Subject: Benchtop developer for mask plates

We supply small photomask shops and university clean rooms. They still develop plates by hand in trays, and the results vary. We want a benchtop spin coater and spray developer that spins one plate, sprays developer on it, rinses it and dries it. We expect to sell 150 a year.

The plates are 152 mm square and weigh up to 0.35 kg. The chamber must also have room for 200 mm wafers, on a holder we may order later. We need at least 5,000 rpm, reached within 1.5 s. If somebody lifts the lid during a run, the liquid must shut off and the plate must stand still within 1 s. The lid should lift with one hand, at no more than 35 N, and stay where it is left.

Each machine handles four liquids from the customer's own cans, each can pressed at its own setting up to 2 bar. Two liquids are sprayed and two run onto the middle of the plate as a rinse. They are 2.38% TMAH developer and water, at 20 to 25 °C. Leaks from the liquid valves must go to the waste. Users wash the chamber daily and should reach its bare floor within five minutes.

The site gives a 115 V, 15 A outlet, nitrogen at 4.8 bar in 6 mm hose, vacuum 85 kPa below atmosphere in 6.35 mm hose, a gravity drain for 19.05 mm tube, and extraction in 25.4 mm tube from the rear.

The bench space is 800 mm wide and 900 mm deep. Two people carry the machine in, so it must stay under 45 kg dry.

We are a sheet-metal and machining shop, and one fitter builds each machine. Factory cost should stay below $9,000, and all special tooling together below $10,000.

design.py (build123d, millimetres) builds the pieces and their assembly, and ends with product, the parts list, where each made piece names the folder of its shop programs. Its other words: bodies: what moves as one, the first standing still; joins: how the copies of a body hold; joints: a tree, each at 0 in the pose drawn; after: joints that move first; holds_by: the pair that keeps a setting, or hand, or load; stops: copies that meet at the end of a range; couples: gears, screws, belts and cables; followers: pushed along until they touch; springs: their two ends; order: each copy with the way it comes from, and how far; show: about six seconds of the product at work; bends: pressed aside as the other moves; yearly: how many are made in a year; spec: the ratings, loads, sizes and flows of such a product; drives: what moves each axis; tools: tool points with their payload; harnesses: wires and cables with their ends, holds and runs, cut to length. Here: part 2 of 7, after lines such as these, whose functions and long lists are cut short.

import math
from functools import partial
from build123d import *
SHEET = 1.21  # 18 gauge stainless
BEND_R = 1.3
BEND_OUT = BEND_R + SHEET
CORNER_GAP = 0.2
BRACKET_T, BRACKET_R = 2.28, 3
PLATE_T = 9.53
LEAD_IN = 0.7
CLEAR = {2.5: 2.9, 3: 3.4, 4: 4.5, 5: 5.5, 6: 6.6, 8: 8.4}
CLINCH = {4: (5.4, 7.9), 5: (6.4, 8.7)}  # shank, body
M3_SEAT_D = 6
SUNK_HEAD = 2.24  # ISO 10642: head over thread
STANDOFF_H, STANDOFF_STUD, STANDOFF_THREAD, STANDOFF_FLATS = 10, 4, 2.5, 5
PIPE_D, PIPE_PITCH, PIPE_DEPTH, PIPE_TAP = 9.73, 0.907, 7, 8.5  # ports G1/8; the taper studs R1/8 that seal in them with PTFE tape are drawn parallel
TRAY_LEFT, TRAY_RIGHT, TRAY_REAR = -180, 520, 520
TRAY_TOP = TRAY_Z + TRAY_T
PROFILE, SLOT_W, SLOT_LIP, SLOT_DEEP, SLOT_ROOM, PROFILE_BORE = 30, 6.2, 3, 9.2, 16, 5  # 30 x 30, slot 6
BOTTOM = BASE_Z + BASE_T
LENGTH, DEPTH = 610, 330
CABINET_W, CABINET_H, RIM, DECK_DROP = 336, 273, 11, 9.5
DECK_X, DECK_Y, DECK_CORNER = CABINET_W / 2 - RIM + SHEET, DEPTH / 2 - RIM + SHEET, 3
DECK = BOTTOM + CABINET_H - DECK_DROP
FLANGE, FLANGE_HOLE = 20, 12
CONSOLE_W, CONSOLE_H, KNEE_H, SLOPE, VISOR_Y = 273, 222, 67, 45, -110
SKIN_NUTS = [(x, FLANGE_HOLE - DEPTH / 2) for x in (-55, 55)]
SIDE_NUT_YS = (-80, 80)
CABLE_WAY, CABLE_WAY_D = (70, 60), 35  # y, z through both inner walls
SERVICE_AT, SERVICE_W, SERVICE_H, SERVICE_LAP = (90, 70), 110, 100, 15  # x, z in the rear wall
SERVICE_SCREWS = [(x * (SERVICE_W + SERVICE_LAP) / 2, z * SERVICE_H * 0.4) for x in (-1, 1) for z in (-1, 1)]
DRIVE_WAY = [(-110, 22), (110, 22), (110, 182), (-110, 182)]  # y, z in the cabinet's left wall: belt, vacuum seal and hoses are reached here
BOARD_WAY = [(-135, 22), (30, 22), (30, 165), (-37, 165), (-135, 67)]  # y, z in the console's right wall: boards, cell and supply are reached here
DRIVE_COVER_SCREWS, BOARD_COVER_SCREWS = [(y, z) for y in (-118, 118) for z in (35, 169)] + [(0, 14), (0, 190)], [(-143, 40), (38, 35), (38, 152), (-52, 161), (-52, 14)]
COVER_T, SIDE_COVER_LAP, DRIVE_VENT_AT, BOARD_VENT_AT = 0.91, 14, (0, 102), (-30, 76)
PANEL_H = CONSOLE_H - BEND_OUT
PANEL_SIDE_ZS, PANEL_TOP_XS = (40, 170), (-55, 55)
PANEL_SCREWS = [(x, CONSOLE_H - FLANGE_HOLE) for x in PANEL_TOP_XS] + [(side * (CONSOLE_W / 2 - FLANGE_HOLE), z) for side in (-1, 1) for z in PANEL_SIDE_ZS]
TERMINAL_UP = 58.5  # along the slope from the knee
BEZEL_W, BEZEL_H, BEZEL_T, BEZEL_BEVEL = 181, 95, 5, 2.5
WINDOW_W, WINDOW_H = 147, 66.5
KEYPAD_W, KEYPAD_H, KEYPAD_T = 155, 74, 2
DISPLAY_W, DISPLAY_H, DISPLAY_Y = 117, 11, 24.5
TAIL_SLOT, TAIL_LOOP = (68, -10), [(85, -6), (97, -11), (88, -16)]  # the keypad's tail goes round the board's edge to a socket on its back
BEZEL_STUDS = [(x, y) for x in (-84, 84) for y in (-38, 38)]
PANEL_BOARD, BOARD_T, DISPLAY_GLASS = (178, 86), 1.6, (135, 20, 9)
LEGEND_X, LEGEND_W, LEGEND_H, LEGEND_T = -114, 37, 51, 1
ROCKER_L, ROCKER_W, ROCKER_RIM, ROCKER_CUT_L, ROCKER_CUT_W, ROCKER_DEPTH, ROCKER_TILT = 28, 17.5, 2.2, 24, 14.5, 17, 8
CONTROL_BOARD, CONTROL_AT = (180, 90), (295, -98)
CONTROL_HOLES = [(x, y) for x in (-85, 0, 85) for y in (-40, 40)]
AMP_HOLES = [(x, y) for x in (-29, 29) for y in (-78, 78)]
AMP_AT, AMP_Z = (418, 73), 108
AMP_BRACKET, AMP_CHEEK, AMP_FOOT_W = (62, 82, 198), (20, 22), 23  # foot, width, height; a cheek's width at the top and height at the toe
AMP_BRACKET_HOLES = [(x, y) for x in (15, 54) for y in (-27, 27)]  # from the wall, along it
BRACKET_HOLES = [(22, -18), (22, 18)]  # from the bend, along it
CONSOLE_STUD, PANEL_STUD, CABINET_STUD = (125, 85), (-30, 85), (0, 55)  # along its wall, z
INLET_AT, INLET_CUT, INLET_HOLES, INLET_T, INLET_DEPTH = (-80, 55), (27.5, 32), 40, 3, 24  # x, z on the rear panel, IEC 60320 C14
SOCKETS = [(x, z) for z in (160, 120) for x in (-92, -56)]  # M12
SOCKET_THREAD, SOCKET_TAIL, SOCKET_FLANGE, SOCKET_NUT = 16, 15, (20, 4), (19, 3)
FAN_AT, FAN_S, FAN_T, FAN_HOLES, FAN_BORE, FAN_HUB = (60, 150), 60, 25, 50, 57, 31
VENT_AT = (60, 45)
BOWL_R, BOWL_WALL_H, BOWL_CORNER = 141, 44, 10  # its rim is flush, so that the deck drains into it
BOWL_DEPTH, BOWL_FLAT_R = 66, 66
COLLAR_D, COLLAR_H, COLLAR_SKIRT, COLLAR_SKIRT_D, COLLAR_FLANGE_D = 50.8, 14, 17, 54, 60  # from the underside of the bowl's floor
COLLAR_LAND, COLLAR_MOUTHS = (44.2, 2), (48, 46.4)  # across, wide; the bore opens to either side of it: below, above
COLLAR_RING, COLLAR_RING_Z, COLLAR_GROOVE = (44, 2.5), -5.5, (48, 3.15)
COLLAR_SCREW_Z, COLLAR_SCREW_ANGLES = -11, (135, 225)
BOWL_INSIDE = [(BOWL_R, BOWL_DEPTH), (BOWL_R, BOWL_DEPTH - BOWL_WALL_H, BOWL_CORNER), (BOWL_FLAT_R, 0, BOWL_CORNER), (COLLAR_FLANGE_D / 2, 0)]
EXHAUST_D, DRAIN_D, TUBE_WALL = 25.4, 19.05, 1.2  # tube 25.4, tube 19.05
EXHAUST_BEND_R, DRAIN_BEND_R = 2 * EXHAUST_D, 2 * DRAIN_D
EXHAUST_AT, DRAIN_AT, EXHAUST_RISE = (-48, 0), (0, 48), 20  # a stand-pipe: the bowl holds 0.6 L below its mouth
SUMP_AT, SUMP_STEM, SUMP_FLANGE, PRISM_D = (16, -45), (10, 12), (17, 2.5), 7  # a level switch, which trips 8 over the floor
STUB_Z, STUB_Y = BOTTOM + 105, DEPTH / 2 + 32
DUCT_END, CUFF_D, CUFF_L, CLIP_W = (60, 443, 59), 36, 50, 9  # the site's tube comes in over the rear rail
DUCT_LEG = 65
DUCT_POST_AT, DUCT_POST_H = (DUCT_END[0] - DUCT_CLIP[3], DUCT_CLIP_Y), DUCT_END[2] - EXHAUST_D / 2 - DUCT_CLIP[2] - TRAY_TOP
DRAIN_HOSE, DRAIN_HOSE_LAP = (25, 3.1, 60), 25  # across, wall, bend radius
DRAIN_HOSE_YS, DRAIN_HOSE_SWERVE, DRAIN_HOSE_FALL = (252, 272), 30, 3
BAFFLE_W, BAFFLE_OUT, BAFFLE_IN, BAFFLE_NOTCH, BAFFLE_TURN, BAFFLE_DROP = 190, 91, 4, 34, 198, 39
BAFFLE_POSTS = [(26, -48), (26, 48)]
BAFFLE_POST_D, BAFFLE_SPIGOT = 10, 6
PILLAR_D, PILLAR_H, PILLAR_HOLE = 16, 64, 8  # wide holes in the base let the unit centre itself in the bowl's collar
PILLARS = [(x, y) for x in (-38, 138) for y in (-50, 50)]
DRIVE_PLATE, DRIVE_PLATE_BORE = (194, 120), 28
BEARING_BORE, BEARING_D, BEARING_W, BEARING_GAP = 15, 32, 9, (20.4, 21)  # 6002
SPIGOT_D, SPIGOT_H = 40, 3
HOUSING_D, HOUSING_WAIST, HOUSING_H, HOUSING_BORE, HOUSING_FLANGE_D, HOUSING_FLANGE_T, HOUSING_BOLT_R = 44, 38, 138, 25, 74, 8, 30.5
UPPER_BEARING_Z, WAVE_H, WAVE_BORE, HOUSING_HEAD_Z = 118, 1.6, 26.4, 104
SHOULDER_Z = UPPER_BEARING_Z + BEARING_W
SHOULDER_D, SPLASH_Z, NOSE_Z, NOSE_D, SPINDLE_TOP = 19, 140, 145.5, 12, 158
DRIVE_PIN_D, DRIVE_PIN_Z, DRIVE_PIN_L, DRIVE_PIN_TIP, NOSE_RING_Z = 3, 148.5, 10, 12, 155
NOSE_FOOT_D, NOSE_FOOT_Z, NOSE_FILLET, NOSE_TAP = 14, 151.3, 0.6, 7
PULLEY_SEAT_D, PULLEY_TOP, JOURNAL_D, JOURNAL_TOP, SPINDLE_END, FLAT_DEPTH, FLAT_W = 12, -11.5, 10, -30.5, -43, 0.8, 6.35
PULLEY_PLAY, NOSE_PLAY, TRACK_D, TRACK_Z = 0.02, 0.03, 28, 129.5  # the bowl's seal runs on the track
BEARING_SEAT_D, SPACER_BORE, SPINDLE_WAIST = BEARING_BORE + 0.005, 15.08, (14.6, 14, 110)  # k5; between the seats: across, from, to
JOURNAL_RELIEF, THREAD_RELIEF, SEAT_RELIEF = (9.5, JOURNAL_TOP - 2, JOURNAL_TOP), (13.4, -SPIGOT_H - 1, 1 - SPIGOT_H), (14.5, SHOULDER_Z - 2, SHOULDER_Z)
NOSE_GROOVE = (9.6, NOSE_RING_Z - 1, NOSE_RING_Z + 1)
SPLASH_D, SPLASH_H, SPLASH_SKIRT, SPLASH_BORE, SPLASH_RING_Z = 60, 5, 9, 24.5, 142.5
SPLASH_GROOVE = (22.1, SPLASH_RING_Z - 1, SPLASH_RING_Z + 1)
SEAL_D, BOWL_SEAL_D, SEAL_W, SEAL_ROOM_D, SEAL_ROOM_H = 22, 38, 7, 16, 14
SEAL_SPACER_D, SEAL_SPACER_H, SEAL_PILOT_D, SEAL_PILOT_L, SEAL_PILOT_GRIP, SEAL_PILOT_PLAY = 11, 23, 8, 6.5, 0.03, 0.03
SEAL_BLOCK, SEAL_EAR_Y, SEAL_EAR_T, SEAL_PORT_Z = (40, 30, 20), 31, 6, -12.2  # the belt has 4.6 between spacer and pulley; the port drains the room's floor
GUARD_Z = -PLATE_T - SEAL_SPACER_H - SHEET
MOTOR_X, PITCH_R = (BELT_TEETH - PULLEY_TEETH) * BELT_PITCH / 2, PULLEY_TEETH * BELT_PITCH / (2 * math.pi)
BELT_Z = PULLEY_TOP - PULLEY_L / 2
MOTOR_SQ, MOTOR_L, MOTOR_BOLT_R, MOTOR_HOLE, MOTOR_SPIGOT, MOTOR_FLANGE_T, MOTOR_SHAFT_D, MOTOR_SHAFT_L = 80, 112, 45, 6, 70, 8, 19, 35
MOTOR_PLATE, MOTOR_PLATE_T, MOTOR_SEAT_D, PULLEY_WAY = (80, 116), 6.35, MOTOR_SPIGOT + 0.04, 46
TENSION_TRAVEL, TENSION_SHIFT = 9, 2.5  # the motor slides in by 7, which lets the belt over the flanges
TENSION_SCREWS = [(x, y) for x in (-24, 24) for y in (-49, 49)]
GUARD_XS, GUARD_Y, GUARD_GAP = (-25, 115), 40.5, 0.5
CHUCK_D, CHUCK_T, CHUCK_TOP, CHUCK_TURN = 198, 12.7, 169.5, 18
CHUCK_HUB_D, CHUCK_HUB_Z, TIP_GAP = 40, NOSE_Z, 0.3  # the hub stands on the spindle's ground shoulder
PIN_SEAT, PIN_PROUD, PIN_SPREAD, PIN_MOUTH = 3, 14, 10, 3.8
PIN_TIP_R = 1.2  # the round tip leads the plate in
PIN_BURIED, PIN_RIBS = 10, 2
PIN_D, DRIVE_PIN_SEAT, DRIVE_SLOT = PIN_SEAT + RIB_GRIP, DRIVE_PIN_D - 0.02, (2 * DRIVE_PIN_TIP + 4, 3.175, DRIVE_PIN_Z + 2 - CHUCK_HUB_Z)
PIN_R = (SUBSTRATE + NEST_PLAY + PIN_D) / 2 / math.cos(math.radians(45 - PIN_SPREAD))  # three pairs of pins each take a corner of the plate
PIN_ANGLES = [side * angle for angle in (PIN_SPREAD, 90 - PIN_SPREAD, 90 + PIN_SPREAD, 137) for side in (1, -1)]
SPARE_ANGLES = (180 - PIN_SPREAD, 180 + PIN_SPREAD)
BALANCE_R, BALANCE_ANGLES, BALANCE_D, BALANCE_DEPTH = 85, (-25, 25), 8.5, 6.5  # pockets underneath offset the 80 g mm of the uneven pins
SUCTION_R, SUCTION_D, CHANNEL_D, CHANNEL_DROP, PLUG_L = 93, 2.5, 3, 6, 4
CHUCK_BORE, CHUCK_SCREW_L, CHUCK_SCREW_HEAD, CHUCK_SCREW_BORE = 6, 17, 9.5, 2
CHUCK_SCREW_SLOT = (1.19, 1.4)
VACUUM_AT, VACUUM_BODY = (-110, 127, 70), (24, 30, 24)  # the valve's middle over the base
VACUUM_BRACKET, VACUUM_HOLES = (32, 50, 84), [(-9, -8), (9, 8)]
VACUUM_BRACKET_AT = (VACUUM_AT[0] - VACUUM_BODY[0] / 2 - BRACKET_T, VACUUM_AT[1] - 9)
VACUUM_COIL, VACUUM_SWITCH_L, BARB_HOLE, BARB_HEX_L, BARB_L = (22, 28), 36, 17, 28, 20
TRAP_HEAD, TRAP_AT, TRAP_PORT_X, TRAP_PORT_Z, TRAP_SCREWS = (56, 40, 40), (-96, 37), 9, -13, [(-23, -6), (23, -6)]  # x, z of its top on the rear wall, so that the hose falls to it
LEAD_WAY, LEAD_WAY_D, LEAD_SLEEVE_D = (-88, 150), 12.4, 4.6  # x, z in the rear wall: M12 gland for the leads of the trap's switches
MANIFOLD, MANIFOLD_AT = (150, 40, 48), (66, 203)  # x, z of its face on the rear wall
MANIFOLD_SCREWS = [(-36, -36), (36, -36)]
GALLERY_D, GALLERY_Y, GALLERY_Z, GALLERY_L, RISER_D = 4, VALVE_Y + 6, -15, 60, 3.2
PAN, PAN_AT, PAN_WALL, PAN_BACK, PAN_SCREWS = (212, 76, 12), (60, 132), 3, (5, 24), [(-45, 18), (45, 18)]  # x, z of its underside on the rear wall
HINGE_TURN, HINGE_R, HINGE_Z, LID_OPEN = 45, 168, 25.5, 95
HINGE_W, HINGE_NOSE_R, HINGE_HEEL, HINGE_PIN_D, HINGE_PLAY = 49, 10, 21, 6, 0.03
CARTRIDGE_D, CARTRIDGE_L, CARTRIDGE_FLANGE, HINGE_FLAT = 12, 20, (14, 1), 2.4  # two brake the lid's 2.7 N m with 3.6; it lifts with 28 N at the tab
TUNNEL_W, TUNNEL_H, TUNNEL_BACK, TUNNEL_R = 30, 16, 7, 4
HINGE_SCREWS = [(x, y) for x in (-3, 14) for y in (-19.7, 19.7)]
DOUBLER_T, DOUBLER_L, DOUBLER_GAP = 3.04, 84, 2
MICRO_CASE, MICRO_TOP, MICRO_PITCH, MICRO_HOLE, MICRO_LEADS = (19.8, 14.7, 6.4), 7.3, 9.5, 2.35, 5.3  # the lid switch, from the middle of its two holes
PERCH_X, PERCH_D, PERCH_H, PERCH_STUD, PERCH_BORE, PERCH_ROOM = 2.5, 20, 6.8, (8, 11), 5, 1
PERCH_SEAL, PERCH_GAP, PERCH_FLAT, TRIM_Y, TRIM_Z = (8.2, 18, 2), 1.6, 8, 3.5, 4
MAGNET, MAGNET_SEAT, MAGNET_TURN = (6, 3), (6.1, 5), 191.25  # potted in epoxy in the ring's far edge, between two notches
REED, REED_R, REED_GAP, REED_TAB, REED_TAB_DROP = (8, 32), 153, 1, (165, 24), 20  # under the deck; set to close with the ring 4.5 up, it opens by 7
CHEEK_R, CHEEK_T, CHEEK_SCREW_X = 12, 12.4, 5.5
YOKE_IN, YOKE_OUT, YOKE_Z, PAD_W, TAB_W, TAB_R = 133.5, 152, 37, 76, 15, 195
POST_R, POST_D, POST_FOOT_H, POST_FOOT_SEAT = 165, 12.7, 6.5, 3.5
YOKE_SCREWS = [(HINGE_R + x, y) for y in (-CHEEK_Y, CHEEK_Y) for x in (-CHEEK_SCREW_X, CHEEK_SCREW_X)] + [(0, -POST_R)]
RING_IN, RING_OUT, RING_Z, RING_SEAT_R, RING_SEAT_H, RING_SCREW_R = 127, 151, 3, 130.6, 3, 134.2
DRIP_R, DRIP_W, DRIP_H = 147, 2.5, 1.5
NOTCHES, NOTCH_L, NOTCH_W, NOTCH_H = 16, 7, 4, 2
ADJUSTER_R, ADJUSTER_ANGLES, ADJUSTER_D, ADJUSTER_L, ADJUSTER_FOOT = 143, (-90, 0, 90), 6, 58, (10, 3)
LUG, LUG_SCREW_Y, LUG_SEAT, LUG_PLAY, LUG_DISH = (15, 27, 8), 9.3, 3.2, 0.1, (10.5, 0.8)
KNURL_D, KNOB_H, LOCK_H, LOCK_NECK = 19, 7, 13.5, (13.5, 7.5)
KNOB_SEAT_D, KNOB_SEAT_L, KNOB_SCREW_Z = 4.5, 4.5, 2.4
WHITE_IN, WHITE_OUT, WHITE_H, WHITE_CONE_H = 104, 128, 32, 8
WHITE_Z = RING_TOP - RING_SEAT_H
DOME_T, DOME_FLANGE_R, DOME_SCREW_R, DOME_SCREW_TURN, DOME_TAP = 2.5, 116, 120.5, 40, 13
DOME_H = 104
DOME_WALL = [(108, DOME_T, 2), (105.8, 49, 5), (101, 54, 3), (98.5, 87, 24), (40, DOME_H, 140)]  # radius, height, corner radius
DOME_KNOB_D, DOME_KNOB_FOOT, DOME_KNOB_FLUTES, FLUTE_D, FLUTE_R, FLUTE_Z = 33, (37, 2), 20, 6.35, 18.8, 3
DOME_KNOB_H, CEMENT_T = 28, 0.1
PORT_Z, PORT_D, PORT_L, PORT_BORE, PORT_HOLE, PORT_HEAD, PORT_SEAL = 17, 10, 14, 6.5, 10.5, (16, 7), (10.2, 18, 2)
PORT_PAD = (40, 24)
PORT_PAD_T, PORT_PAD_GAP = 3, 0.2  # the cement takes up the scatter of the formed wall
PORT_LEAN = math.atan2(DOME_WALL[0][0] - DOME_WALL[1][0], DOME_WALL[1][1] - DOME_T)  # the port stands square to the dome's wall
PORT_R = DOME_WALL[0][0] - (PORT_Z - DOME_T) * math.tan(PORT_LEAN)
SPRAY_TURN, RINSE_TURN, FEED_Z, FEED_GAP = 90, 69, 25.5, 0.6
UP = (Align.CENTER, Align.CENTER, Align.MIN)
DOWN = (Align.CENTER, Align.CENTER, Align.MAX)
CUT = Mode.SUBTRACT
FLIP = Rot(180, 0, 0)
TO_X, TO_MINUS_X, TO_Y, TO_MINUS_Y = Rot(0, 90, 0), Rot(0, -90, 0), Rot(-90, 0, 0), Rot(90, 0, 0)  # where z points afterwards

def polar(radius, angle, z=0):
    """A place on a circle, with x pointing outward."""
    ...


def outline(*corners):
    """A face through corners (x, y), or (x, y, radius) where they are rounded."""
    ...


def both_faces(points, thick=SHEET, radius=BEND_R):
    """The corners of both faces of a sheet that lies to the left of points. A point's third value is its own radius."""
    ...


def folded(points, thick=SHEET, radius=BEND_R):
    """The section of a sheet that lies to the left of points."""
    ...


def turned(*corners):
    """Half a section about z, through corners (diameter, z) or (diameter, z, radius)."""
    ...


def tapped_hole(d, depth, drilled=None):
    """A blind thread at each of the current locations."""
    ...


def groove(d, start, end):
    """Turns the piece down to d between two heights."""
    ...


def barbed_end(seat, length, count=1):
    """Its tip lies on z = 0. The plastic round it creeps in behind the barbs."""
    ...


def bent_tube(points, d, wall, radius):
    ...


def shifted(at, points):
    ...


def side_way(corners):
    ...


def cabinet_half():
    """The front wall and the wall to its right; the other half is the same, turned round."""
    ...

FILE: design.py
def make_cabinet_rear():
    holes = (([(EXHAUST_AT[0], STUB_Z - BOTTOM)], EXHAUST_D + 0.6), ([(DRAIN_AT[0], STUB_Z - BOTTOM)], DRAIN_D + 0.6), ([VACUUM_AT[::2]], BARB_HOLE),
             (shifted(SERVICE_AT, SERVICE_SCREWS) + shifted(PAN_AT, PAN_SCREWS), CLINCH[4][0]), ([LEAD_WAY], LEAD_WAY_D), ([CABINET_STUD], 4),
             (shifted(MANIFOLD_AT, [(-x, -z) for x, z in MANIFOLD_SCREWS]) + shifted(TRAP_AT, TRAP_SCREWS), CLINCH[5][0]))
    with BuildPart() as rear:
        add(cabinet_half(), rotation=(0, 0, 180))
        with BuildSketch(Plane.XZ.offset(-DEPTH / 2)):
            with Locations(SERVICE_AT):
                RectangleRounded(SERVICE_W, SERVICE_H, 8)
            with Locations((TRAP_AT[0], TRAP_AT[1] + TRAP_PORT_Z)):
                SlotCenterToCenter(2 * TRAP_PORT_X, BARB_HOLE)
            for places, d in holes:
                with Locations(*places):
                    Circle(d / 2)
        extrude(amount=SHEET, mode=CUT)
        with BuildSketch(Plane.YZ.offset(-CABINET_W / 2)):
            add(side_way(DRIVE_WAY))
            with Locations(*DRIVE_COVER_SCREWS):
                Circle(CLINCH[4][0] / 2)
        extrude(amount=SHEET, mode=CUT)
    return rear.part


def make_service_cover():
    with BuildPart() as cover:
        with BuildSketch():
            RectangleRounded(SERVICE_W + 2 * SERVICE_LAP, SERVICE_H + SERVICE_LAP, 5)
            with Locations(*SERVICE_SCREWS):
                Circle(CLEAR[4] / 2, mode=CUT)
        extrude(amount=COVER_T)
    return cover.part


def hinge_holes():
    with Locations(polar(HINGE_R, HINGE_TURN)):
        with Locations(*HINGE_SCREWS):
            Hole(CLEAR[5] / 2)
        with Locations((PERCH_X, 0)):
            Hole(CLEAR[PERCH_STUD[0]] / 2)


def make_deck():
    top = DECK_DROP - SHEET
    with BuildPart() as deck:
        for plane, out, along in ((Plane.XZ, DECK_X, DECK_Y), (Plane.YZ, DECK_Y, DECK_X)):
            extrude(plane * folded([(-out, top), (-out, -SHEET), (out, -SHEET), (out, top)]), along - DECK_CORNER, both=True)
        Hole(BOWL_R + SHEET)
        hinge_holes()
    return deck.part


def make_deck_corner():
    """Filler that is TIG-welded into a corner of the deck and shuts the spill well."""
    return make_slab(DECK_CORNER, DECK_CORNER, DECK_DROP)


def make_bowl():
    with BuildPart() as bowl:
        revolve(Plane.XZ * folded(BOWL_INSIDE), Axis.Z)
        for at, d in ((EXHAUST_AT, EXHAUST_D), (DRAIN_AT, DRAIN_D), (SUMP_AT, PORT_HOLE)):
            with Locations(at):
                Hole(d / 2)
        with Locations(*[Rot(0, 0, BAFFLE_TURN) * Pos(*at) for at in BAFFLE_POSTS]):
            Hole(BAFFLE_SPIGOT / 2)
    return bowl.part


COLLAR_SCREWS = [polar(0, angle, COLLAR_SCREW_Z) * TO_X for angle in COLLAR_SCREW_ANGLES]


def make_bowl_collar():
    """Its flange is welded into the bowl's floor. Two set screws brace the bearing housing against its narrow land, which leaves the cabinet 3 of height and 2 degrees of tilt."""
    (land, wide), (below, above) = COLLAR_LAND, COLLAR_MOUTHS
    with BuildPart() as collar:
        revolve(turned((below, -COLLAR_SKIRT), (COLLAR_SKIRT_D, -COLLAR_SKIRT), (COLLAR_SKIRT_D, 0, 0.5), (COLLAR_FLANGE_D, 0), (COLLAR_FLANGE_D, SHEET), (COLLAR_D, SHEET, 0.5),
                       (COLLAR_D, COLLAR_H), (above, COLLAR_H), (land, COLLAR_SCREW_Z + wide / 2), (land, COLLAR_SCREW_Z - wide / 2)), Axis.Z)
        with Locations((0, 0, COLLAR_RING_Z)):
            Cylinder(COLLAR_GROOVE[0] / 2, COLLAR_GROOVE[1], mode=CUT)
        with Locations(*COLLAR_SCREWS):
            Cylinder(2.5, COLLAR_D, align=UP, mode=CUT)  # M5
    return collar.part


STUB_DROP = STUB_Z - (DECK - BOWL_DEPTH)
EXHAUST_PATH = [(0, 0, EXHAUST_RISE), (0, 0, STUB_DROP), (0, STUB_Y - EXHAUST_AT[1], STUB_DROP)]
DRAIN_PATH = [(0, 0, 0), (0, 0, STUB_DROP), (0, STUB_Y - DRAIN_AT[1], STUB_DROP)]
DUCT_START = (EXHAUST_AT[0], STUB_Y + 1, STUB_Z)
DUCT_REACH = Vector(DUCT_END) - Vector(DUCT_START)
DUCT_PATH = [(0, 0, 0), (0, DUCT_LEG, 0), tuple(DUCT_REACH - Vector(0, DUCT_LEG, 0)), tuple(DUCT_REACH)]
DRAIN_HOSE_START = (DRAIN_AT[0], STUB_Y - DRAIN_HOSE_LAP, STUB_Z)
DRAIN_HOSE_END = (TRAY_LEFT + 1, DRAIN_HOSE_YS[1], TRAY_TOP + PROFILE + DRAIN_HOSE[0] / 2)  # it leaves over the left rail


def make_exhaust_pipe():
    return bent_tube(EXHAUST_PATH, EXHAUST_D, TUBE_WALL, EXHAUST_BEND_R)


def make_drain_pipe():
    return bent_tube(DRAIN_PATH, DRAIN_D, TUBE_WALL, DRAIN_BEND_R)


def make_exhaust_duct():
    return bent_tube(DUCT_PATH, EXHAUST_D, TUBE_WALL, EXHAUST_BEND_R)


def make_duct_post():
    with BuildPart() as post:
        Cylinder(POST_D / 2, DUCT_POST_H, align=UP)
        chamfer(post.edges().filter_by(GeomType.CIRCLE), 0.3)
        with Locations(FLIP, Pos(0, 0, DUCT_POST_H)):
            tapped_hole(5, 10)
    return post.part


def make_baffle():
    """Roofs the exhaust's mouth, so that it draws mist and no liquid."""
    with BuildPart() as baffle:
        with BuildSketch():
            with Locations(((BAFFLE_OUT + BAFFLE_IN) / 2, 0)):
                RectangleRounded(BAFFLE_OUT - BAFFLE_IN, BAFFLE_W, 4)
            Circle(BAFFLE_NOTCH, mode=CUT)
            with Locations(*BAFFLE_POSTS):
                Circle(CLEAR[4] / 2, mode=CUT)
        extrude(amount=SHEET)
    return baffle.part


def make_baffle_post():
    high = BOWL_DEPTH - BAFFLE_DROP
    with BuildPart() as post:
        Cylinder(BAFFLE_POST_D / 2, high, align=UP)
        Cylinder(BAFFLE_SPIGOT / 2 - 0.05, 2, align=DOWN)
        with Locations((0, 0, high)):
            tapped_hole(4, 9)
    return post.part


# ================================================================ console
CREASE_Y = (VISOR_Y - DEPTH / 2 + (CONSOLE_H - KNEE_H) / math.tan(math.radians(SLOPE))) / 2
CREASE_Z = KNEE_H + (CREASE_Y + DEPTH / 2) * math.tan(math.radians(SLOPE))
CONSOLE_BACK = DEPTH / 2 - SHEET
SKIN = [(CONSOLE_BACK, CONSOLE_H - FLANGE), (CONSOLE_BACK, CONSOLE_H), (VISOR_Y, CONSOLE_H), (CREASE_Y, CREASE_Z),
        (-DEPTH / 2, KNEE_H), (-DEPTH / 2, 0), (FLANGE - DEPTH / 2, 0)]
ON_SLOPE = Pos(0, -DEPTH / 2, KNEE_H) * Rot(SLOPE, 0, 0) * Pos(0, TERMINAL_UP)


def make_console_skin():
    with BuildPart() as skin:
        extrude(Plane.YZ * folded(SKIN), CONSOLE_W / 2, both=True)
        with BuildSketch(Plane(ON_SLOPE)):
            with Locations((0, DISPLAY_Y)):
                RectangleRounded(DISPLAY_W + 4, DISPLAY_H + 4, 1)
            with Locations(TAIL_SLOT):
                SlotOverall(30, 5, rotation=90)
            with Locations((LEGEND_X, 0)):
                Rectangle(ROCKER_CUT_W, ROCKER_CUT_L)
            with Locations(*BEZEL_STUDS):
                Circle(CLEAR[STANDOFF_THREAD] / 2)
        extrude(amount=-SHEET, mode=CUT)
        with Locations(*[Pos(*at) for at in SKIN_NUTS], *[Pos(x, CONSOLE_BACK, CONSOLE_H - FLANGE_HOLE) * TO_MINUS_Y for x in PANEL_TOP_XS]):
            Cylinder(CLINCH[4][0] / 2, SHEET, align=UP, mode=CUT)
    return skin.part


def console_side():
    """Fills the skin's left end; its outer face lies on x = 0."""
    inside = both_faces(SKIN)[1]
    back, start, top = CONSOLE_BACK - BEND_OUT, FLANGE + 1 - DEPTH / 2, CONSOLE_H - FLANGE - 1
    with BuildPart() as side:
        extrude(Plane.YZ * outline((back, CONSOLE_H - SHEET), *inside[2:5], (SHEET - DEPTH / 2, BEND_OUT), (back, BEND_OUT)), SHEET)
        extrude(Plane.XZ.offset(-start) * folded([(0, FLANGE), (0, 0), (FLANGE, 0)]), 2 * start)
        extrude(Plane.XY.offset(FLANGE) * folded([(FLANGE, CONSOLE_BACK), (0, CONSOLE_BACK), (0, CONSOLE_BACK - FLANGE)]), top - FLANGE)
        with Locations(*[Pos(FLANGE_HOLE, y) for y in SIDE_NUT_YS], *[Pos(FLANGE_HOLE, CONSOLE_BACK, z) * TO_MINUS_Y for z in PANEL_SIDE_ZS]):
            Cylinder(CLINCH[4][0] / 2, SHEET, align=UP, mode=CUT)
    return side.part


def make_console_left_side():
    with BuildPart() as side:
        add(console_side())
        with Locations(Pos(0, *CABLE_WAY) * TO_X):
            Cylinder(CABLE_WAY_D / 2, SHEET, align=UP, mode=CUT)
        with Locations(Pos(0, *CONSOLE_STUD) * TO_X):
            Cylinder(2, SHEET, align=UP, mode=CUT)
    return side.part


def make_console_right_side():
    with BuildPart() as side:
        mirror(console_side(), Plane.YZ)
        with BuildSketch(Plane.YZ):
            add(side_way(BOARD_WAY))
            with Locations(*BOARD_COVER_SCREWS):
                Circle(CLINCH[4][0] / 2)
        extrude(amount=-SHEET, mode=CUT)
    return side.part


def make_rear_panel():
    with BuildPart() as panel:
        with BuildSketch():
            RectangleRounded(CONSOLE_W, PANEL_H, 2, align=(Align.CENTER, Align.MIN))
            with Locations(*PANEL_SCREWS):
                Circle(CLEAR[4] / 2, mode=CUT)
            with Locations(*SOCKETS):
                Circle(SOCKET_THREAD / 2 + 0.1, mode=CUT)
            with Locations(PANEL_STUD):
                Circle(2, mode=CUT)
            with Locations(INLET_AT):
                RectangleRounded(*INLET_CUT, 2, mode=CUT)
                with GridLocations(INLET_HOLES, 1, 2, 1):
                    Circle(CLEAR[3] / 2, mode=CUT)
            with Locations(FAN_AT):
                with GridLocations(FAN_HOLES, FAN_HOLES, 2, 2):
                    Circle(CLEAR[4] / 2, mode=CUT)
                for x in range(-24, 25, 6):  # finger guard
                    with Locations((x, 0)):
                        SlotOverall(round(2 * math.sqrt((FAN_BORE / 2) ** 2 - x * x)) - 2, 4, rotation=90, mode=CUT)
            with Locations(VENT_AT):
                with GridLocations(8, 1, 11, 1):
                    SlotOverall(40, 4, rotation=90, mode=CUT)
        extrude(amount=SHEET)
    return panel.part


def make_bezel():
    with BuildPart() as bezel:
        with BuildSketch():
            Rectangle(BEZEL_W, BEZEL_H)
            RectangleRounded(WINDOW_W, WINDOW_H, 2, mode=CUT)
        extrude(amount=BEZEL_T)
        chamfer(bezel.faces().sort_by(Axis.Z)[-1].inner_wires()[0].edges(), BEZEL_BEVEL)
        with BuildSketch():
            RectangleRounded(KEYPAD_W + 1, KEYPAD_H + 1, 3.5)  # covers the keypad's edge
        extrude(amount=KEYPAD_T, mode=CUT)
        with Locations(*[Pos(*at) * FLIP for at in BEZEL_STUDS]):
            tapped_hole(STANDOFF_THREAD, 3.5)
    return bezel.part


def make_legend_plate():
    with BuildPart() as plate:
        with BuildSketch():
            RectangleRounded(LEGEND_W, LEGEND_H, 3)
            Rectangle(ROCKER_CUT_W, ROCKER_CUT_L + 1.2, mode=CUT)  # passes the switch's snap wedges
        extrude(amount=LEGEND_T)
    return plate.part


def bare_board(size, holes):
    with BuildPart() as board:
        with BuildSketch():
            RectangleRounded(*size, 2)
            with Locations(*holes):
                Circle(1.6, mode=CUT)
        extrude(amount=BOARD_T)
    return board.part


def make_panel_board():
    return bare_board(PANEL_BOARD, BEZEL_STUDS)


def make_controller_board():
    return bare_board(CONTROL_BOARD, CONTROL_HOLES)


def angle_bracket(size, wall_holes, d):
    """Its wall stands on x = 0 and its foot points to +x."""
    foot, wide, high = size
    with BuildPart() as bracket:
        extrude(Plane.XZ * folded([(0, high), (0, 0), (foot, 0)], BRACKET_T, BRACKET_R), wide / 2, both=True)
        with Locations(*BRACKET_HOLES):
            Hole(CLEAR[4] / 2)
        with Locations(*[Pos(0, y, z) * TO_X for y, z in wall_holes]):
            Hole(d / 2)
    return bracket.part


def make_drive_bracket():
    """A channel round the servo drive's heat sink. Its wall stands on x = 0, and each tapered cheek has a foot with two screws."""
    (foot, wide, high), (top, toe), bend = AMP_BRACKET, AMP_CHEEK, BRACKET_T + BRACKET_R
    y = wide / 2
    with BuildPart() as bracket:
        extrude(Plane.XY.offset(bend) * folded([(foot, y), (0, y), (0, -y), (foot, -y)], BRACKET_T, BRACKET_R), high - bend)
        extrude(Plane.XZ * outline((0, 0), (foot, 0), (foot, toe), (top, high, 4), (0, high)), y, both=True, mode=Mode.INTERSECT)
        for corners in ([(-y, toe), (-y, 0), (AMP_FOOT_W - y, 0)], [(y - AMP_FOOT_W, 0), (y, 0), (y, toe)]):
            extrude(Plane.YZ.offset(foot) * folded(corners, BRACKET_T, BRACKET_R), foot - bend - BRACKET_T, dir=(-1, 0, 0))
        with Locations(*AMP_BRACKET_HOLES):
            Hole(CLEAR[4] / 2)
        with Locations(*[Pos(0, y, AMP_Z + z) * TO_X for y, z in AMP_HOLES]):
            Hole(CLINCH[4][0] / 2)
    return bracket.part


def make_vacuum_bracket():
    return angle_bracket(VACUUM_BRACKET, shifted((VACUUM_AT[1] - VACUUM_BRACKET_AT[1], VACUUM_AT[2]), VACUUM_HOLES), CLEAR[4])


# ================================================================ spindle unit
def make_pillar():
    with BuildPart() as pillar:
        Cylinder(PILLAR_D / 2, PILLAR_H, align=UP)
        chamfer(pillar.edges().filter_by(GeomType.CIRCLE), 0.5)
        with Locations(FLIP, Pos(0, 0, PILLAR_H)):
            tapped_hole(6, 14)
    return pillar.part

def make_drive_plate():
    with BuildPart() as plate:
        with BuildSketch():
            with Locations(((PILLARS[0][0] + PILLARS[-1][0]) / 2, 0)):
                RectangleRounded(*DRIVE_PLATE, 10)
            with Locations((MOTOR_X - TENSION_SHIFT, 0)):
                SlotCenterToCenter(TENSION_TRAVEL, PULLEY_WAY, mode=CUT)
        extrude(amount=-PLATE_T)
        CounterBoreHole(DRIVE_PLATE_BORE / 2, SPIGOT_D / 2, SPIGOT_H)  # its floor holds the lower bearing's outer ring
        with Locations(*PILLARS):
            Hole(CLEAR[6] / 2)
        with PolarLocations(HOUSING_BOLT_R, 4, 45):
            Hole(2.5)  # M5
        with Locations(*shifted((MOTOR_X, 0), TENSION_SCREWS)):
            Hole(2.5)  # M5
        with GridLocations(1, 2 * SEAL_EAR_Y, 1, 2):
            Hole(SEAL_PILOT_D / 2)
    return plate.part


def make_belt_guard():
    """A trough under belt and pulleys, which slides out to the left. The seal block clamps it to its spacers."""
    (left, right), y, top, relief = GUARD_XS, GUARD_Y, -PLATE_T - GUARD_GAP, BEND_OUT + CORNER_GAP
    with BuildPart() as guard:
        extrude(Plane.YZ.offset(left + relief) * folded([(-y, top), (-y, GUARD_Z), (y, GUARD_Z), (y, top)]), right - left - relief, dir=(1, 0, 0))
        extrude(Plane.XZ * folded([(left, top), (left, GUARD_Z), (right, GUARD_Z)]), y - relief, both=True)
        Hole(SEAL_ROOM_D / 2)
        with GridLocations(1, 2 * SEAL_EAR_Y, 1, 2):
            Hole(CLEAR[SEAL_PILOT_D] / 2)
    return guard.part


def make_motor_plate():
    with BuildPart() as plate:
        with BuildSketch():
            RectangleRounded(*MOTOR_PLATE, 5)
            Circle(MOTOR_SEAT_D / 2, mode=CUT)
            with PolarLocations(MOTOR_BOLT_R, 4, 45):
                Circle(2.5, mode=CUT)  # M5
            with Locations(*shifted((TENSION_SHIFT, 0), TENSION_SCREWS)):
                SlotCenterToCenter(TENSION_TRAVEL, CLEAR[5], mode=CUT)
        extrude(amount=MOTOR_PLATE_T)
    return plate.part


def make_bearing_housing():
    """Its head stands through the bowl's collar and carries the spindle's seal, in line with the upper bearing."""
    spigot, lower, upper, seat = SPIGOT_D - 0.04, BEARING_W - SPIGOT_H, UPPER_BEARING_Z - WAVE_H, HOUSING_H - SEAL_W
    with BuildPart() as housing:
        revolve(turned((BEARING_D, 0.5 - SPIGOT_H), (BEARING_D + 1, -SPIGOT_H), (spigot - 1, -SPIGOT_H), (spigot, 0.5 - SPIGOT_H), (spigot, 0),
                       (HOUSING_FLANGE_D, 0), (HOUSING_FLANGE_D, HOUSING_FLANGE_T), (HOUSING_WAIST, HOUSING_FLANGE_T, 3),
                       (HOUSING_WAIST, HOUSING_HEAD_Z - 10), (HOUSING_D, HOUSING_HEAD_Z), (HOUSING_D, HOUSING_H - 3), (HOUSING_D - 2, HOUSING_H),
                       (BOWL_SEAL_D + LEAD_IN, HOUSING_H), (BOWL_SEAL_D, HOUSING_H - 1), (BOWL_SEAL_D, seat), (BEARING_D + 1, seat), (BEARING_D, seat - 0.5),
                       (BEARING_D, upper), (HOUSING_BORE, upper), (HOUSING_BORE, lower), (BEARING_D, lower)), Axis.Z)
        with PolarLocations(HOUSING_BOLT_R, 4, 45):
            Hole(CLEAR[5] / 2)
    return housing.part


def make_bearing_spacer():
    with BuildPart() as spacer:
        Cylinder(SHOULDER_D / 2, UPPER_BEARING_Z - BEARING_W + SPIGOT_H, align=UP)
        Hole(SPACER_BORE / 2)
        chamfer(spacer.edges().filter_by(GeomType.CIRCLE), 0.3)
    return spacer.part


def make_spindle():
    """Bored right through, so that what the vacuum draws in falls out under the seal."""
    pulley, collar, foot, nose = PULLEY_SEAT_D - PULLEY_PLAY, SPLASH_BORE - 0.1, NOSE_FOOT_D - NOSE_PLAY, NOSE_D - NOSE_PLAY
    waist, low, high = SPINDLE_WAIST
    with BuildPart() as spindle:
        revolve(turned((0, SPINDLE_END), (JOURNAL_D - 1.6, SPINDLE_END), (JOURNAL_D, SPINDLE_END + 2), (JOURNAL_D, JOURNAL_TOP),
                       (pulley - 1, JOURNAL_TOP), (pulley, JOURNAL_TOP + 0.5), (pulley, PULLEY_TOP),
                       (BEARING_BORE - 1.4, PULLEY_TOP), (BEARING_BORE, PULLEY_TOP + 0.7), (BEARING_BORE, THREAD_RELIEF[1]),  # M15 x 1
                       (BEARING_SEAT_D, THREAD_RELIEF[2]), (BEARING_SEAT_D, low), (waist, low + 1), (waist, high - 1), (BEARING_SEAT_D, high), (BEARING_SEAT_D, SHOULDER_Z),
                       (SHOULDER_D, SHOULDER_Z), (SHOULDER_D, TRACK_Z, 0.6), (TRACK_D, TRACK_Z), (TRACK_D, SPLASH_Z - 2), (TRACK_D - 1.4, SPLASH_Z),
                       (collar, SPLASH_Z), (collar, NOSE_Z - 0.5), (collar - 1, NOSE_Z), (foot, NOSE_Z, NOSE_FILLET),
                       (foot, NOSE_FOOT_Z - 0.5), (foot - 1, NOSE_FOOT_Z), (nose, NOSE_FOOT_Z), (nose, SPINDLE_TOP - 0.8), (nose - 1, SPINDLE_TOP), (0, SPINDLE_TOP)), Axis.Z)
        for each in (JOURNAL_RELIEF, THREAD_RELIEF, SEAT_RELIEF, SPLASH_GROOVE, NOSE_GROOVE):
            groove(*each)
        with Locations((0, 0, SPINDLE_TOP)):
            tapped_hole(5, NOSE_TAP, SPINDLE_TOP - SPINDLE_END)
        with Locations(Pos(0, 0, DRIVE_PIN_Z) * TO_X):
            Cylinder(DRIVE_PIN_SEAT / 2, NOSE_D, align=UP, mode=CUT)
        with Locations((PULLEY_SEAT_D / 2, 0, BELT_Z)):
            Box(2 * FLAT_DEPTH, PULLEY_SEAT_D, FLAT_W, mode=CUT)
    return spindle.part


def make_splash_collar():
    """An O-ring seals and turns it, and the chuck keeps it down. It pulls off by hand over the drive pin."""
    with BuildPart() as collar:
        revolve(turned((SPLASH_BORE, LEAD_IN), (SPLASH_BORE + LEAD_IN, 0), (COLLAR_D + 3, 0), (COLLAR_D + 3, -SPLASH_SKIRT), (SPLASH_D, -SPLASH_SKIRT),
                       (SPLASH_D, SPLASH_H - 3), (CHUCK_HUB_D, SPLASH_H), (SPLASH_BORE, SPLASH_H)), Axis.Z)
    return collar.part


SEAL_PORT = Pos(-SEAL_BLOCK[0] / 2, 0, SEAL_PORT_Z) * TO_MINUS_X


def make_seal_block():
    """A cup under the spindle's end. Its top lies on z = 0."""
    long, wide, high = SEAL_BLOCK
    with BuildPart() as block:
        Box(long, wide, high, align=DOWN)
        Box(long, 2 * SEAL_EAR_Y + 14, SEAL_EAR_T, align=DOWN)
        CounterBoreHole(SEAL_ROOM_D / 2, SEAL_D / 2, SEAL_W, SEAL_ROOM_H)
        Cone(SEAL_D / 2, SEAL_D / 2 + LEAD_IN, LEAD_IN, align=DOWN, mode=CUT)
        with GridLocations(1, 2 * SEAL_EAR_Y, 1, 2):
            Hole(SEAL_PILOT_D / 2)
        with Locations(SEAL_PORT):
            tapped_hole(PIPE_D, PIPE_TAP)
            Hole(GALLERY_D / 2, long / 2)
    return block.part


def make_seal_spacer():
    """Its upper pilot is pressed into the drive plate; the lower one centres the seal block on the spindle."""
    tight, loose, end = SEAL_PILOT_D + SEAL_PILOT_GRIP, SEAL_PILOT_D - SEAL_PILOT_PLAY, -SEAL_SPACER_H - SEAL_PILOT_L
    with BuildPart() as spacer:
        revolve(turned((0, end), (loose - LEAD_IN, end), (loose, end + LEAD_IN), (loose, -SEAL_SPACER_H), (SEAL_SPACER_D, -SEAL_SPACER_H), (SEAL_SPACER_D, 0),
                       (tight, 0), (tight, SEAL_PILOT_L - LEAD_IN), (tight - LEAD_IN, SEAL_PILOT_L), (0, SEAL_PILOT_L)), Axis.Z)
        with Locations(Pos(0, 0, end) * FLIP):
            tapped_hole(5, 10)
    return spacer.part


def make_chuck():
    """Its face lies on z = 0. Four drilled channels lead the vacuum from the hollow screw to holes under the plate's corners."""
    hub = CHUCK_HUB_Z - CHUCK_TOP
    with BuildPart() as chuck:
        revolve(turned((0, 0), (0, hub), (CHUCK_HUB_D, hub), (CHUCK_HUB_D, -CHUCK_T, 2), (CHUCK_D, -CHUCK_T, 3), (CHUCK_D, 0, 0.8)), Axis.Z)
        CounterSinkHole(CHUCK_BORE / 2, CHUCK_SCREW_HEAD / 2, counter_sink_angle=90)
        with Locations((0, 0, hub)):
            Cylinder(NOSE_D / 2, SPINDLE_TOP + TIP_GAP - CHUCK_HUB_Z, align=UP, mode=CUT)
            Cone(NOSE_FOOT_D / 2 + LEAD_IN, NOSE_FOOT_D / 2, LEAD_IN, align=UP, mode=CUT)
            Cylinder(NOSE_FOOT_D / 2, NOSE_FOOT_Z + 0.2 - CHUCK_HUB_Z, align=UP, mode=CUT)
        with Locations((0, 0, NOSE_FOOT_Z + 0.2 - CHUCK_TOP)):
            Cone(NOSE_D / 2 + 0.6, NOSE_D / 2, 1.5, align=UP, mode=CUT)  # leads the O-ring in
        with BuildSketch(Plane.XY.offset(hub)):
            SlotOverall(*DRIVE_SLOT[:2])
        extrude(amount=DRIVE_SLOT[2], mode=CUT)
        with Locations(Pos(0, 0, -CHANNEL_DROP) * TO_X, Pos(0, 0, -CHANNEL_DROP) * TO_Y):
            Hole(CHANNEL_D / 2)
        with PolarLocations(SUCTION_R, 4):
            Hole(SUCTION_D / 2, CHANNEL_DROP)
        with Locations(*[polar(PIN_R, angle) for angle in (*PIN_ANGLES, *SPARE_ANGLES)]):
            CounterBoreHole(PIN_SEAT / 2 - 0.1, PIN_SEAT / 2, PIN_BURIED, PIN_BURIED + 0.6)
            CounterSinkHole(PIN_SEAT / 2, PIN_MOUTH / 2, 1, 90)
        with Locations(*[polar(BALANCE_R, angle, -CHUCK_T) * FLIP for angle in BALANCE_ANGLES]):
            Hole(BALANCE_D / 2, BALANCE_DEPTH)
    return chuck.part


def make_chuck_pin():
    with BuildPart() as pin:
        barbed_end(PIN_SEAT, PIN_BURIED + PIN_PROUD, PIN_RIBS)
        fillet(pin.edges().sort_by(Axis.Z)[-1], PIN_TIP_R)
    return pin.part


def make_channel_plug():
    with BuildPart() as plug:
        barbed_end(CHANNEL_D, PLUG_L)
    return plug.part


def make_chuck_screw():
    head = CHUCK_SCREW_HEAD
    with BuildPart() as screw:
        revolve(turned((0, -CHUCK_SCREW_L), (4, -CHUCK_SCREW_L), (5, 0.5 - CHUCK_SCREW_L), (5, (5 - head) / 2), (head - 0.4, -0.2), (0, -0.2)), Axis.Z)  # M5
        Hole(CHUCK_SCREW_BORE / 2)
        with Locations(Pos(0, 0, -CHANNEL_DROP) * TO_X):
            Hole(CHUCK_SCREW_BORE / 2)
        with PolarLocations(0, 2, 0, 180):
            Box(head, *CHUCK_SCREW_SLOT, align=DOWN, mode=CUT)
    return screw.part


# ================================================================ lid
def switch_tunnel():
    with BuildSketch() as plan:
        with Locations((TUNNEL_BACK, 0)):
            RectangleRounded(TUNNEL_BACK + HINGE_NOSE_R + TUNNEL_R, TUNNEL_W, TUNNEL_R, align=(Align.MAX, Align.CENTER))
    return plan.sketch


def heel(x):
    """The yoke's rear edge comes to rest on the hinge's heel, with the lid past upright."""
    return x, HINGE_Z - (CHEEK_R - x * math.cos(math.radians(LID_OPEN))) / math.sin(math.radians(LID_OPEN))


TRIM_SCREWS = [Pos(PERCH_X, y, TRIM_Z) * TO_X for y in (-TRIM_Y, TRIM_Y)]


def make_hinge_base():
    with BuildPart() as base:
        with BuildSketch(Plane.XZ):
            Polygon((-HINGE_NOSE_R, 0), (HINGE_HEEL, 0), heel(HINGE_HEEL), heel(HINGE_NOSE_R), (HINGE_NOSE_R, HINGE_Z), (-HINGE_NOSE_R, HINGE_Z), align=None)
            with Locations((0, HINGE_Z)):
                Circle(HINGE_NOSE_R)
                Circle(CARTRIDGE_D / 2, mode=CUT)
        extrude(amount=HINGE_W / 2, both=True)
        extrude(switch_tunnel(), TUNNEL_H, mode=CUT)
        with Locations(Pos(PERCH_X, 0) * FLIP):
            Hole(PERCH_D / 2 + PERCH_ROOM, PERCH_H + PERCH_ROOM)
        with Locations(*[Pos(*at) * FLIP for at in HINGE_SCREWS]):
            tapped_hole(5, 9)
        with Locations(*TRIM_SCREWS):
            Cylinder(1.5, HINGE_HEEL, align=UP, mode=CUT)  # M3
    return base.part


def make_hinge_doubler():
    """Welded under the deck's corner, it leads the hinge's load into the bowl's wall and the deck's upstands."""
    inset = RIM + BEND_R + 1
    with BuildPart() as doubler:
        with BuildSketch():
            with Locations((CABINET_W / 2 - inset, DEPTH / 2 - inset)):
                RectangleRounded(DOUBLER_L, DOUBLER_L, 4, align=Align.MAX)
            Circle(BOWL_R + SHEET + DOUBLER_GAP, mode=CUT)
        extrude(amount=-DOUBLER_T)
        hinge_holes()
    return doubler.part


def make_reed_tab():
    """Welded to the bowl's wall, it holds the reed switch under the lid's far edge."""
    with BuildPart() as tab:
        with BuildSketch():
            RectangleRounded(*REED_TAB, 4, align=(Align.MIN, Align.CENTER))
            Circle(BOWL_R + SHEET, mode=CUT)
        extrude(amount=-DOUBLER_T)
        with Locations((REED_R, 0)):
            Hole(REED[0] / 2)  # M8 x 1
    return tab.part


def make_switch_perch():
    """Carries the lid switch, whose leads pass down its stud. Two trim screws rock it on its flat and lock it, with the lid shut: 1.7 each way at the roller."""
    d, long = PERCH_STUD
    with BuildPart() as perch:
        with Locations((0, 0, PERCH_H)):
            Cylinder(PERCH_D / 2, PERCH_H - PERCH_GAP, align=DOWN)
            Cylinder(d / 2, PERCH_H + long, align=DOWN)  # M8 x 1
        split(bisect_by=Plane.YZ.offset(PERCH_FLAT), keep=Keep.BOTTOM)
        chamfer(perch.edges().sort_by(Axis.Z)[0], LEAD_IN)
        Hole(PERCH_BORE / 2)
        with Locations((-MICRO_LEADS, 0, PERCH_H)):
            with GridLocations(1, MICRO_PITCH, 1, 2):
                tapped_hole(2, 4.1)
    return perch.part


def make_hinge_cheek():
    high = YOKE_Z - HINGE_Z
    with BuildPart() as cheek:
        with BuildSketch(Plane.XZ):
            with BuildLine():
                Polyline((CHEEK_R, 0), (CHEEK_R, high), (-CHEEK_R, high), (-CHEEK_R, 0))
                CenterArc((0, 0), CHEEK_R, 180, 180)
            make_face()
            Circle(HINGE_PIN_D / 2, mode=CUT)
        extrude(amount=CHEEK_T / 2, both=True)
        with Locations((-CHEEK_SCREW_X, 0, high), (CHEEK_SCREW_X, 0, high)):
            tapped_hole(4, 7.5)
        with Locations(TO_X):
            Cylinder(2, CHEEK_R, align=UP, mode=CUT)  # M4 set screw on the pin
    return cheek.part


def make_yoke():
    with BuildPart() as yoke:
        with BuildSketch() as plan:
            Circle(YOKE_OUT)
            with Locations((-TAB_W / 2, 0)):
                Rectangle(2 * TAB_R, 2 * TAB_R, align=(Align.MAX, Align.CENTER), mode=CUT)
            Rectangle(HINGE_R + CHEEK_R, PAD_W, align=(Align.MIN, Align.CENTER))
            Rectangle(TAB_W, TAB_R, align=(Align.CENTER, Align.MAX))  # the lid is lifted by this tab
            Circle(YOKE_IN, mode=CUT)
            fillet(plan.vertices().filter_by(lambda v: abs(v.Y) > 1 and not (v.X < 0 and abs(math.hypot(v.X, v.Y) - YOKE_OUT) < 0.1 and v.Y < 0)), 3.5)
        extrude(amount=PLATE_T)
        with Locations(*[polar(ADJUSTER_R, angle) for angle in ADJUSTER_ANGLES]):
            Hole(ADJUSTER_D / 2)  # M6
        with Locations(*[(x, y, PLATE_T) for x, y in YOKE_SCREWS]):
            CounterSinkHole(CLEAR[4] / 2, 2 * SUNK_HEAD, counter_sink_angle=90)
    return yoke.part


def make_stop_post():
    high = YOKE_Z - POST_FOOT_H
    with BuildPart() as post:
        Cylinder(POST_D / 2, high, align=UP)
        chamfer(post.edges().filter_by(GeomType.CIRCLE), 0.3)
        with Locations(FLIP):
            tapped_hole(3, 7)
        with Locations((0, 0, high)):
            tapped_hole(4, 9)
    return post.part


def make_post_foot():
    with BuildPart() as foot:
        Cylinder(POST_D / 2 + 0.25, POST_FOOT_H, align=UP)
        chamfer(foot.edges().sort_by(Axis.Z)[0], 0.5)
        with Locations(FLIP):
            CounterBoreHole(CLEAR[3] / 2, M3_SEAT_D / 2, POST_FOOT_SEAT)
    return foot.part


def make_lid_ring():
    with BuildPart() as ring:
        Cylinder(RING_OUT, PLATE_T, align=UP)
        with Locations((0, 0, PLATE_T)):
            CounterBoreHole(RING_IN, RING_SEAT_R, RING_SEAT_H)
        with BuildSketch():  # drip groove, and a step that sheds drops into the bowl
            Circle(DRIP_R + DRIP_W / 2)
            Circle(DRIP_R - DRIP_W / 2, mode=CUT)
            Circle(RING_SEAT_R)
        extrude(amount=DRIP_H, mode=CUT)
        with BuildSketch():
            with PolarLocations(DRIP_R, NOTCHES):
                SlotOverall(NOTCH_L, NOTCH_W, rotation=90)
        extrude(amount=NOTCH_H, mode=CUT)
        with Locations(*[polar(RING_SCREW_R, 45 + 90 * k, PLATE_T) for k in range(4)]):
            tapped_hole(5, 7.2)
        with Locations(*[polar(ADJUSTER_R, angle, PLATE_T) * Pos(0, y) for angle in ADJUSTER_ANGLES for y in (-LUG_SCREW_Y, LUG_SCREW_Y)]):
            tapped_hole(3, 6)
        with Locations(polar(DRIP_R, MAGNET_TURN) * FLIP):
            Hole(MAGNET_SEAT[0] / 2, MAGNET_SEAT[1])
    return ring.part


def make_lug():
    with BuildPart() as lug:
        Box(*LUG, align=UP)
        with Locations(FLIP):
            CounterBoreHole(ADJUSTER_D / 2 + LUG_PLAY, ADJUSTER_FOOT[0] / 2 + LUG_PLAY, ADJUSTER_FOOT[1] + LUG_PLAY)  # holds the adjuster's foot
        with Locations((0, 0, LUG[2])):
            Hole(LUG_DISH[0] / 2, LUG_DISH[1])
            with GridLocations(1, 2 * LUG_SCREW_Y, 1, 2):
                CounterBoreHole(CLEAR[3] / 2, M3_SEAT_D / 2, LUG_SEAT)
    return lug.part


def make_adjuster_screw():
    with BuildPart() as screw:
        Cylinder(ADJUSTER_FOOT[0] / 2, ADJUSTER_FOOT[1], align=UP)
        Cylinder(ADJUSTER_D / 2, ADJUSTER_L - KNOB_SEAT_L, align=UP)  # M6
        Cylinder(KNOB_SEAT_D / 2 - 0.02, ADJUSTER_L, align=UP)
        chamfer(screw.edges().sort_by(Axis.Z)[-1], 0.3)
    return screw.part


KNOB_SCREW = Pos(0, 0, KNOB_SCREW_Z) * TO_X


def make_adjuster_knob():
    with BuildPart() as knob:
        Cylinder(KNURL_D / 2, KNOB_H, align=UP)  # diamond knurl
        chamfer(knob.edges().filter_by(GeomType.CIRCLE), 0.7)
        with Locations(FLIP):
            Hole(KNOB_SEAT_D / 2, KNOB_SEAT_L + 0.5)
        with Locations(KNOB_SCREW):
            Cylinder(1.5, KNURL_D, align=UP, mode=CUT)  # M3 set screw
    return knob.part


def make_adjuster_lock_nut():
    with BuildPart() as nut:
        with Locations((0, 0, LOCK_NECK[1])):
            Cylinder(KNURL_D / 2, LOCK_H - LOCK_NECK[1], align=UP)  # diamond knurl
        chamfer(nut.edges().filter_by(GeomType.CIRCLE), 0.7)
        Cylinder(LOCK_NECK[0] / 2, LOCK_NECK[1], align=UP)
        Hole(ADJUSTER_D / 2)  # M6
    return nut.part


def make_dome_ring():
    bore, outside, flange, recess, seat = 2 * WHITE_IN, 2 * WHITE_OUT, 2 * RING_SEAT_R - 0.4, 2 * DOME_FLANGE_R + 0.6, WHITE_H - DOME_T
    with BuildPart() as ring:
        revolve(turned((2 * RING_IN - 2, 0), (flange, 0), (flange, RING_SEAT_H), (outside, RING_SEAT_H), (outside, WHITE_H, 1.5), (recess, WHITE_H), (recess, seat),
                       (bore, seat), (bore, WHITE_CONE_H, 3)), Axis.Z)
        with Locations(*[polar(DOME_SCREW_R, DOME_SCREW_TURN + 90 * k, WHITE_H) for k in range(4)]):
            tapped_hole(4, DOME_TAP)
        with Locations(*[polar(0, turn, FEED_Z - WHITE_Z) * TO_X for turn in (SPRAY_TURN, RINSE_TURN)]):
            Cylinder(PIPE_D / 2, RING_OUT, align=UP, mode=CUT)  # G1/8
    return ring.part


DOME_PORT = Pos(0, PORT_R, PORT_Z) * Rot(math.degrees(PORT_LEAN), 0, 0) * TO_Y


def make_dome():
    with BuildPart() as dome:
        revolve(Plane.XZ * folded([(DOME_FLANGE_R, DOME_T), *DOME_WALL, (0, DOME_H)], DOME_T), Axis.Z)
        with Locations(DOME_PORT):
            Cylinder(PORT_HOLE / 2, 4 * DOME_T, mode=CUT)
    return dome.part


def make_port_pad():
    """Cemented on the dome, it gives the port's seal a flat seat."""
    radius = PORT_R / math.cos(PORT_LEAN)
    with BuildPart() as pad:
        with Locations((0, 0, PORT_PAD_T)):
            Box(*PORT_PAD, 2 * PORT_PAD_T, align=DOWN)
        with Locations(Pos(0, 0, -radius) * TO_Y):
            Hole(radius + PORT_PAD_GAP)
        Hole(PORT_HOLE / 2)
    return pad.part


def make_dome_knob():
    with BuildPart() as knob:
        Cylinder(DOME_KNOB_D / 2, DOME_KNOB_H, align=UP)
        fillet(knob.edges().sort_by(Axis.Z)[-1], 3)
        Cylinder(DOME_KNOB_FOOT[0] / 2, DOME_KNOB_FOOT[1], align=UP)
        with Locations(*[polar(FLUTE_R, 360 / DOME_KNOB_FLUTES * (k + 0.5), FLUTE_Z) for k in range(DOME_KNOB_FLUTES)]):
            Cylinder(FLUTE_D / 2, DOME_KNOB_H, align=UP, mode=CUT)
    return knob.part


def make_port_bush():
    """A spare way into the dome for a 6.35 dispense tube."""
    with BuildPart() as bush:
        Cylinder(PORT_HEAD[0] / 2, PORT_HEAD[1], align=DOWN)
        Cylinder(PORT_D / 2, PORT_L, align=UP)  # M10 x 1
        chamfer(bush.edges().sort_by(Axis.Z)[-1], LEAD_IN)
        with Locations(Pos(0, 0, -PORT_HEAD[1]) * FLIP):
            CounterSinkHole(PORT_BORE / 2, PORT_BORE, counter_sink_angle=90)
    return bush.part
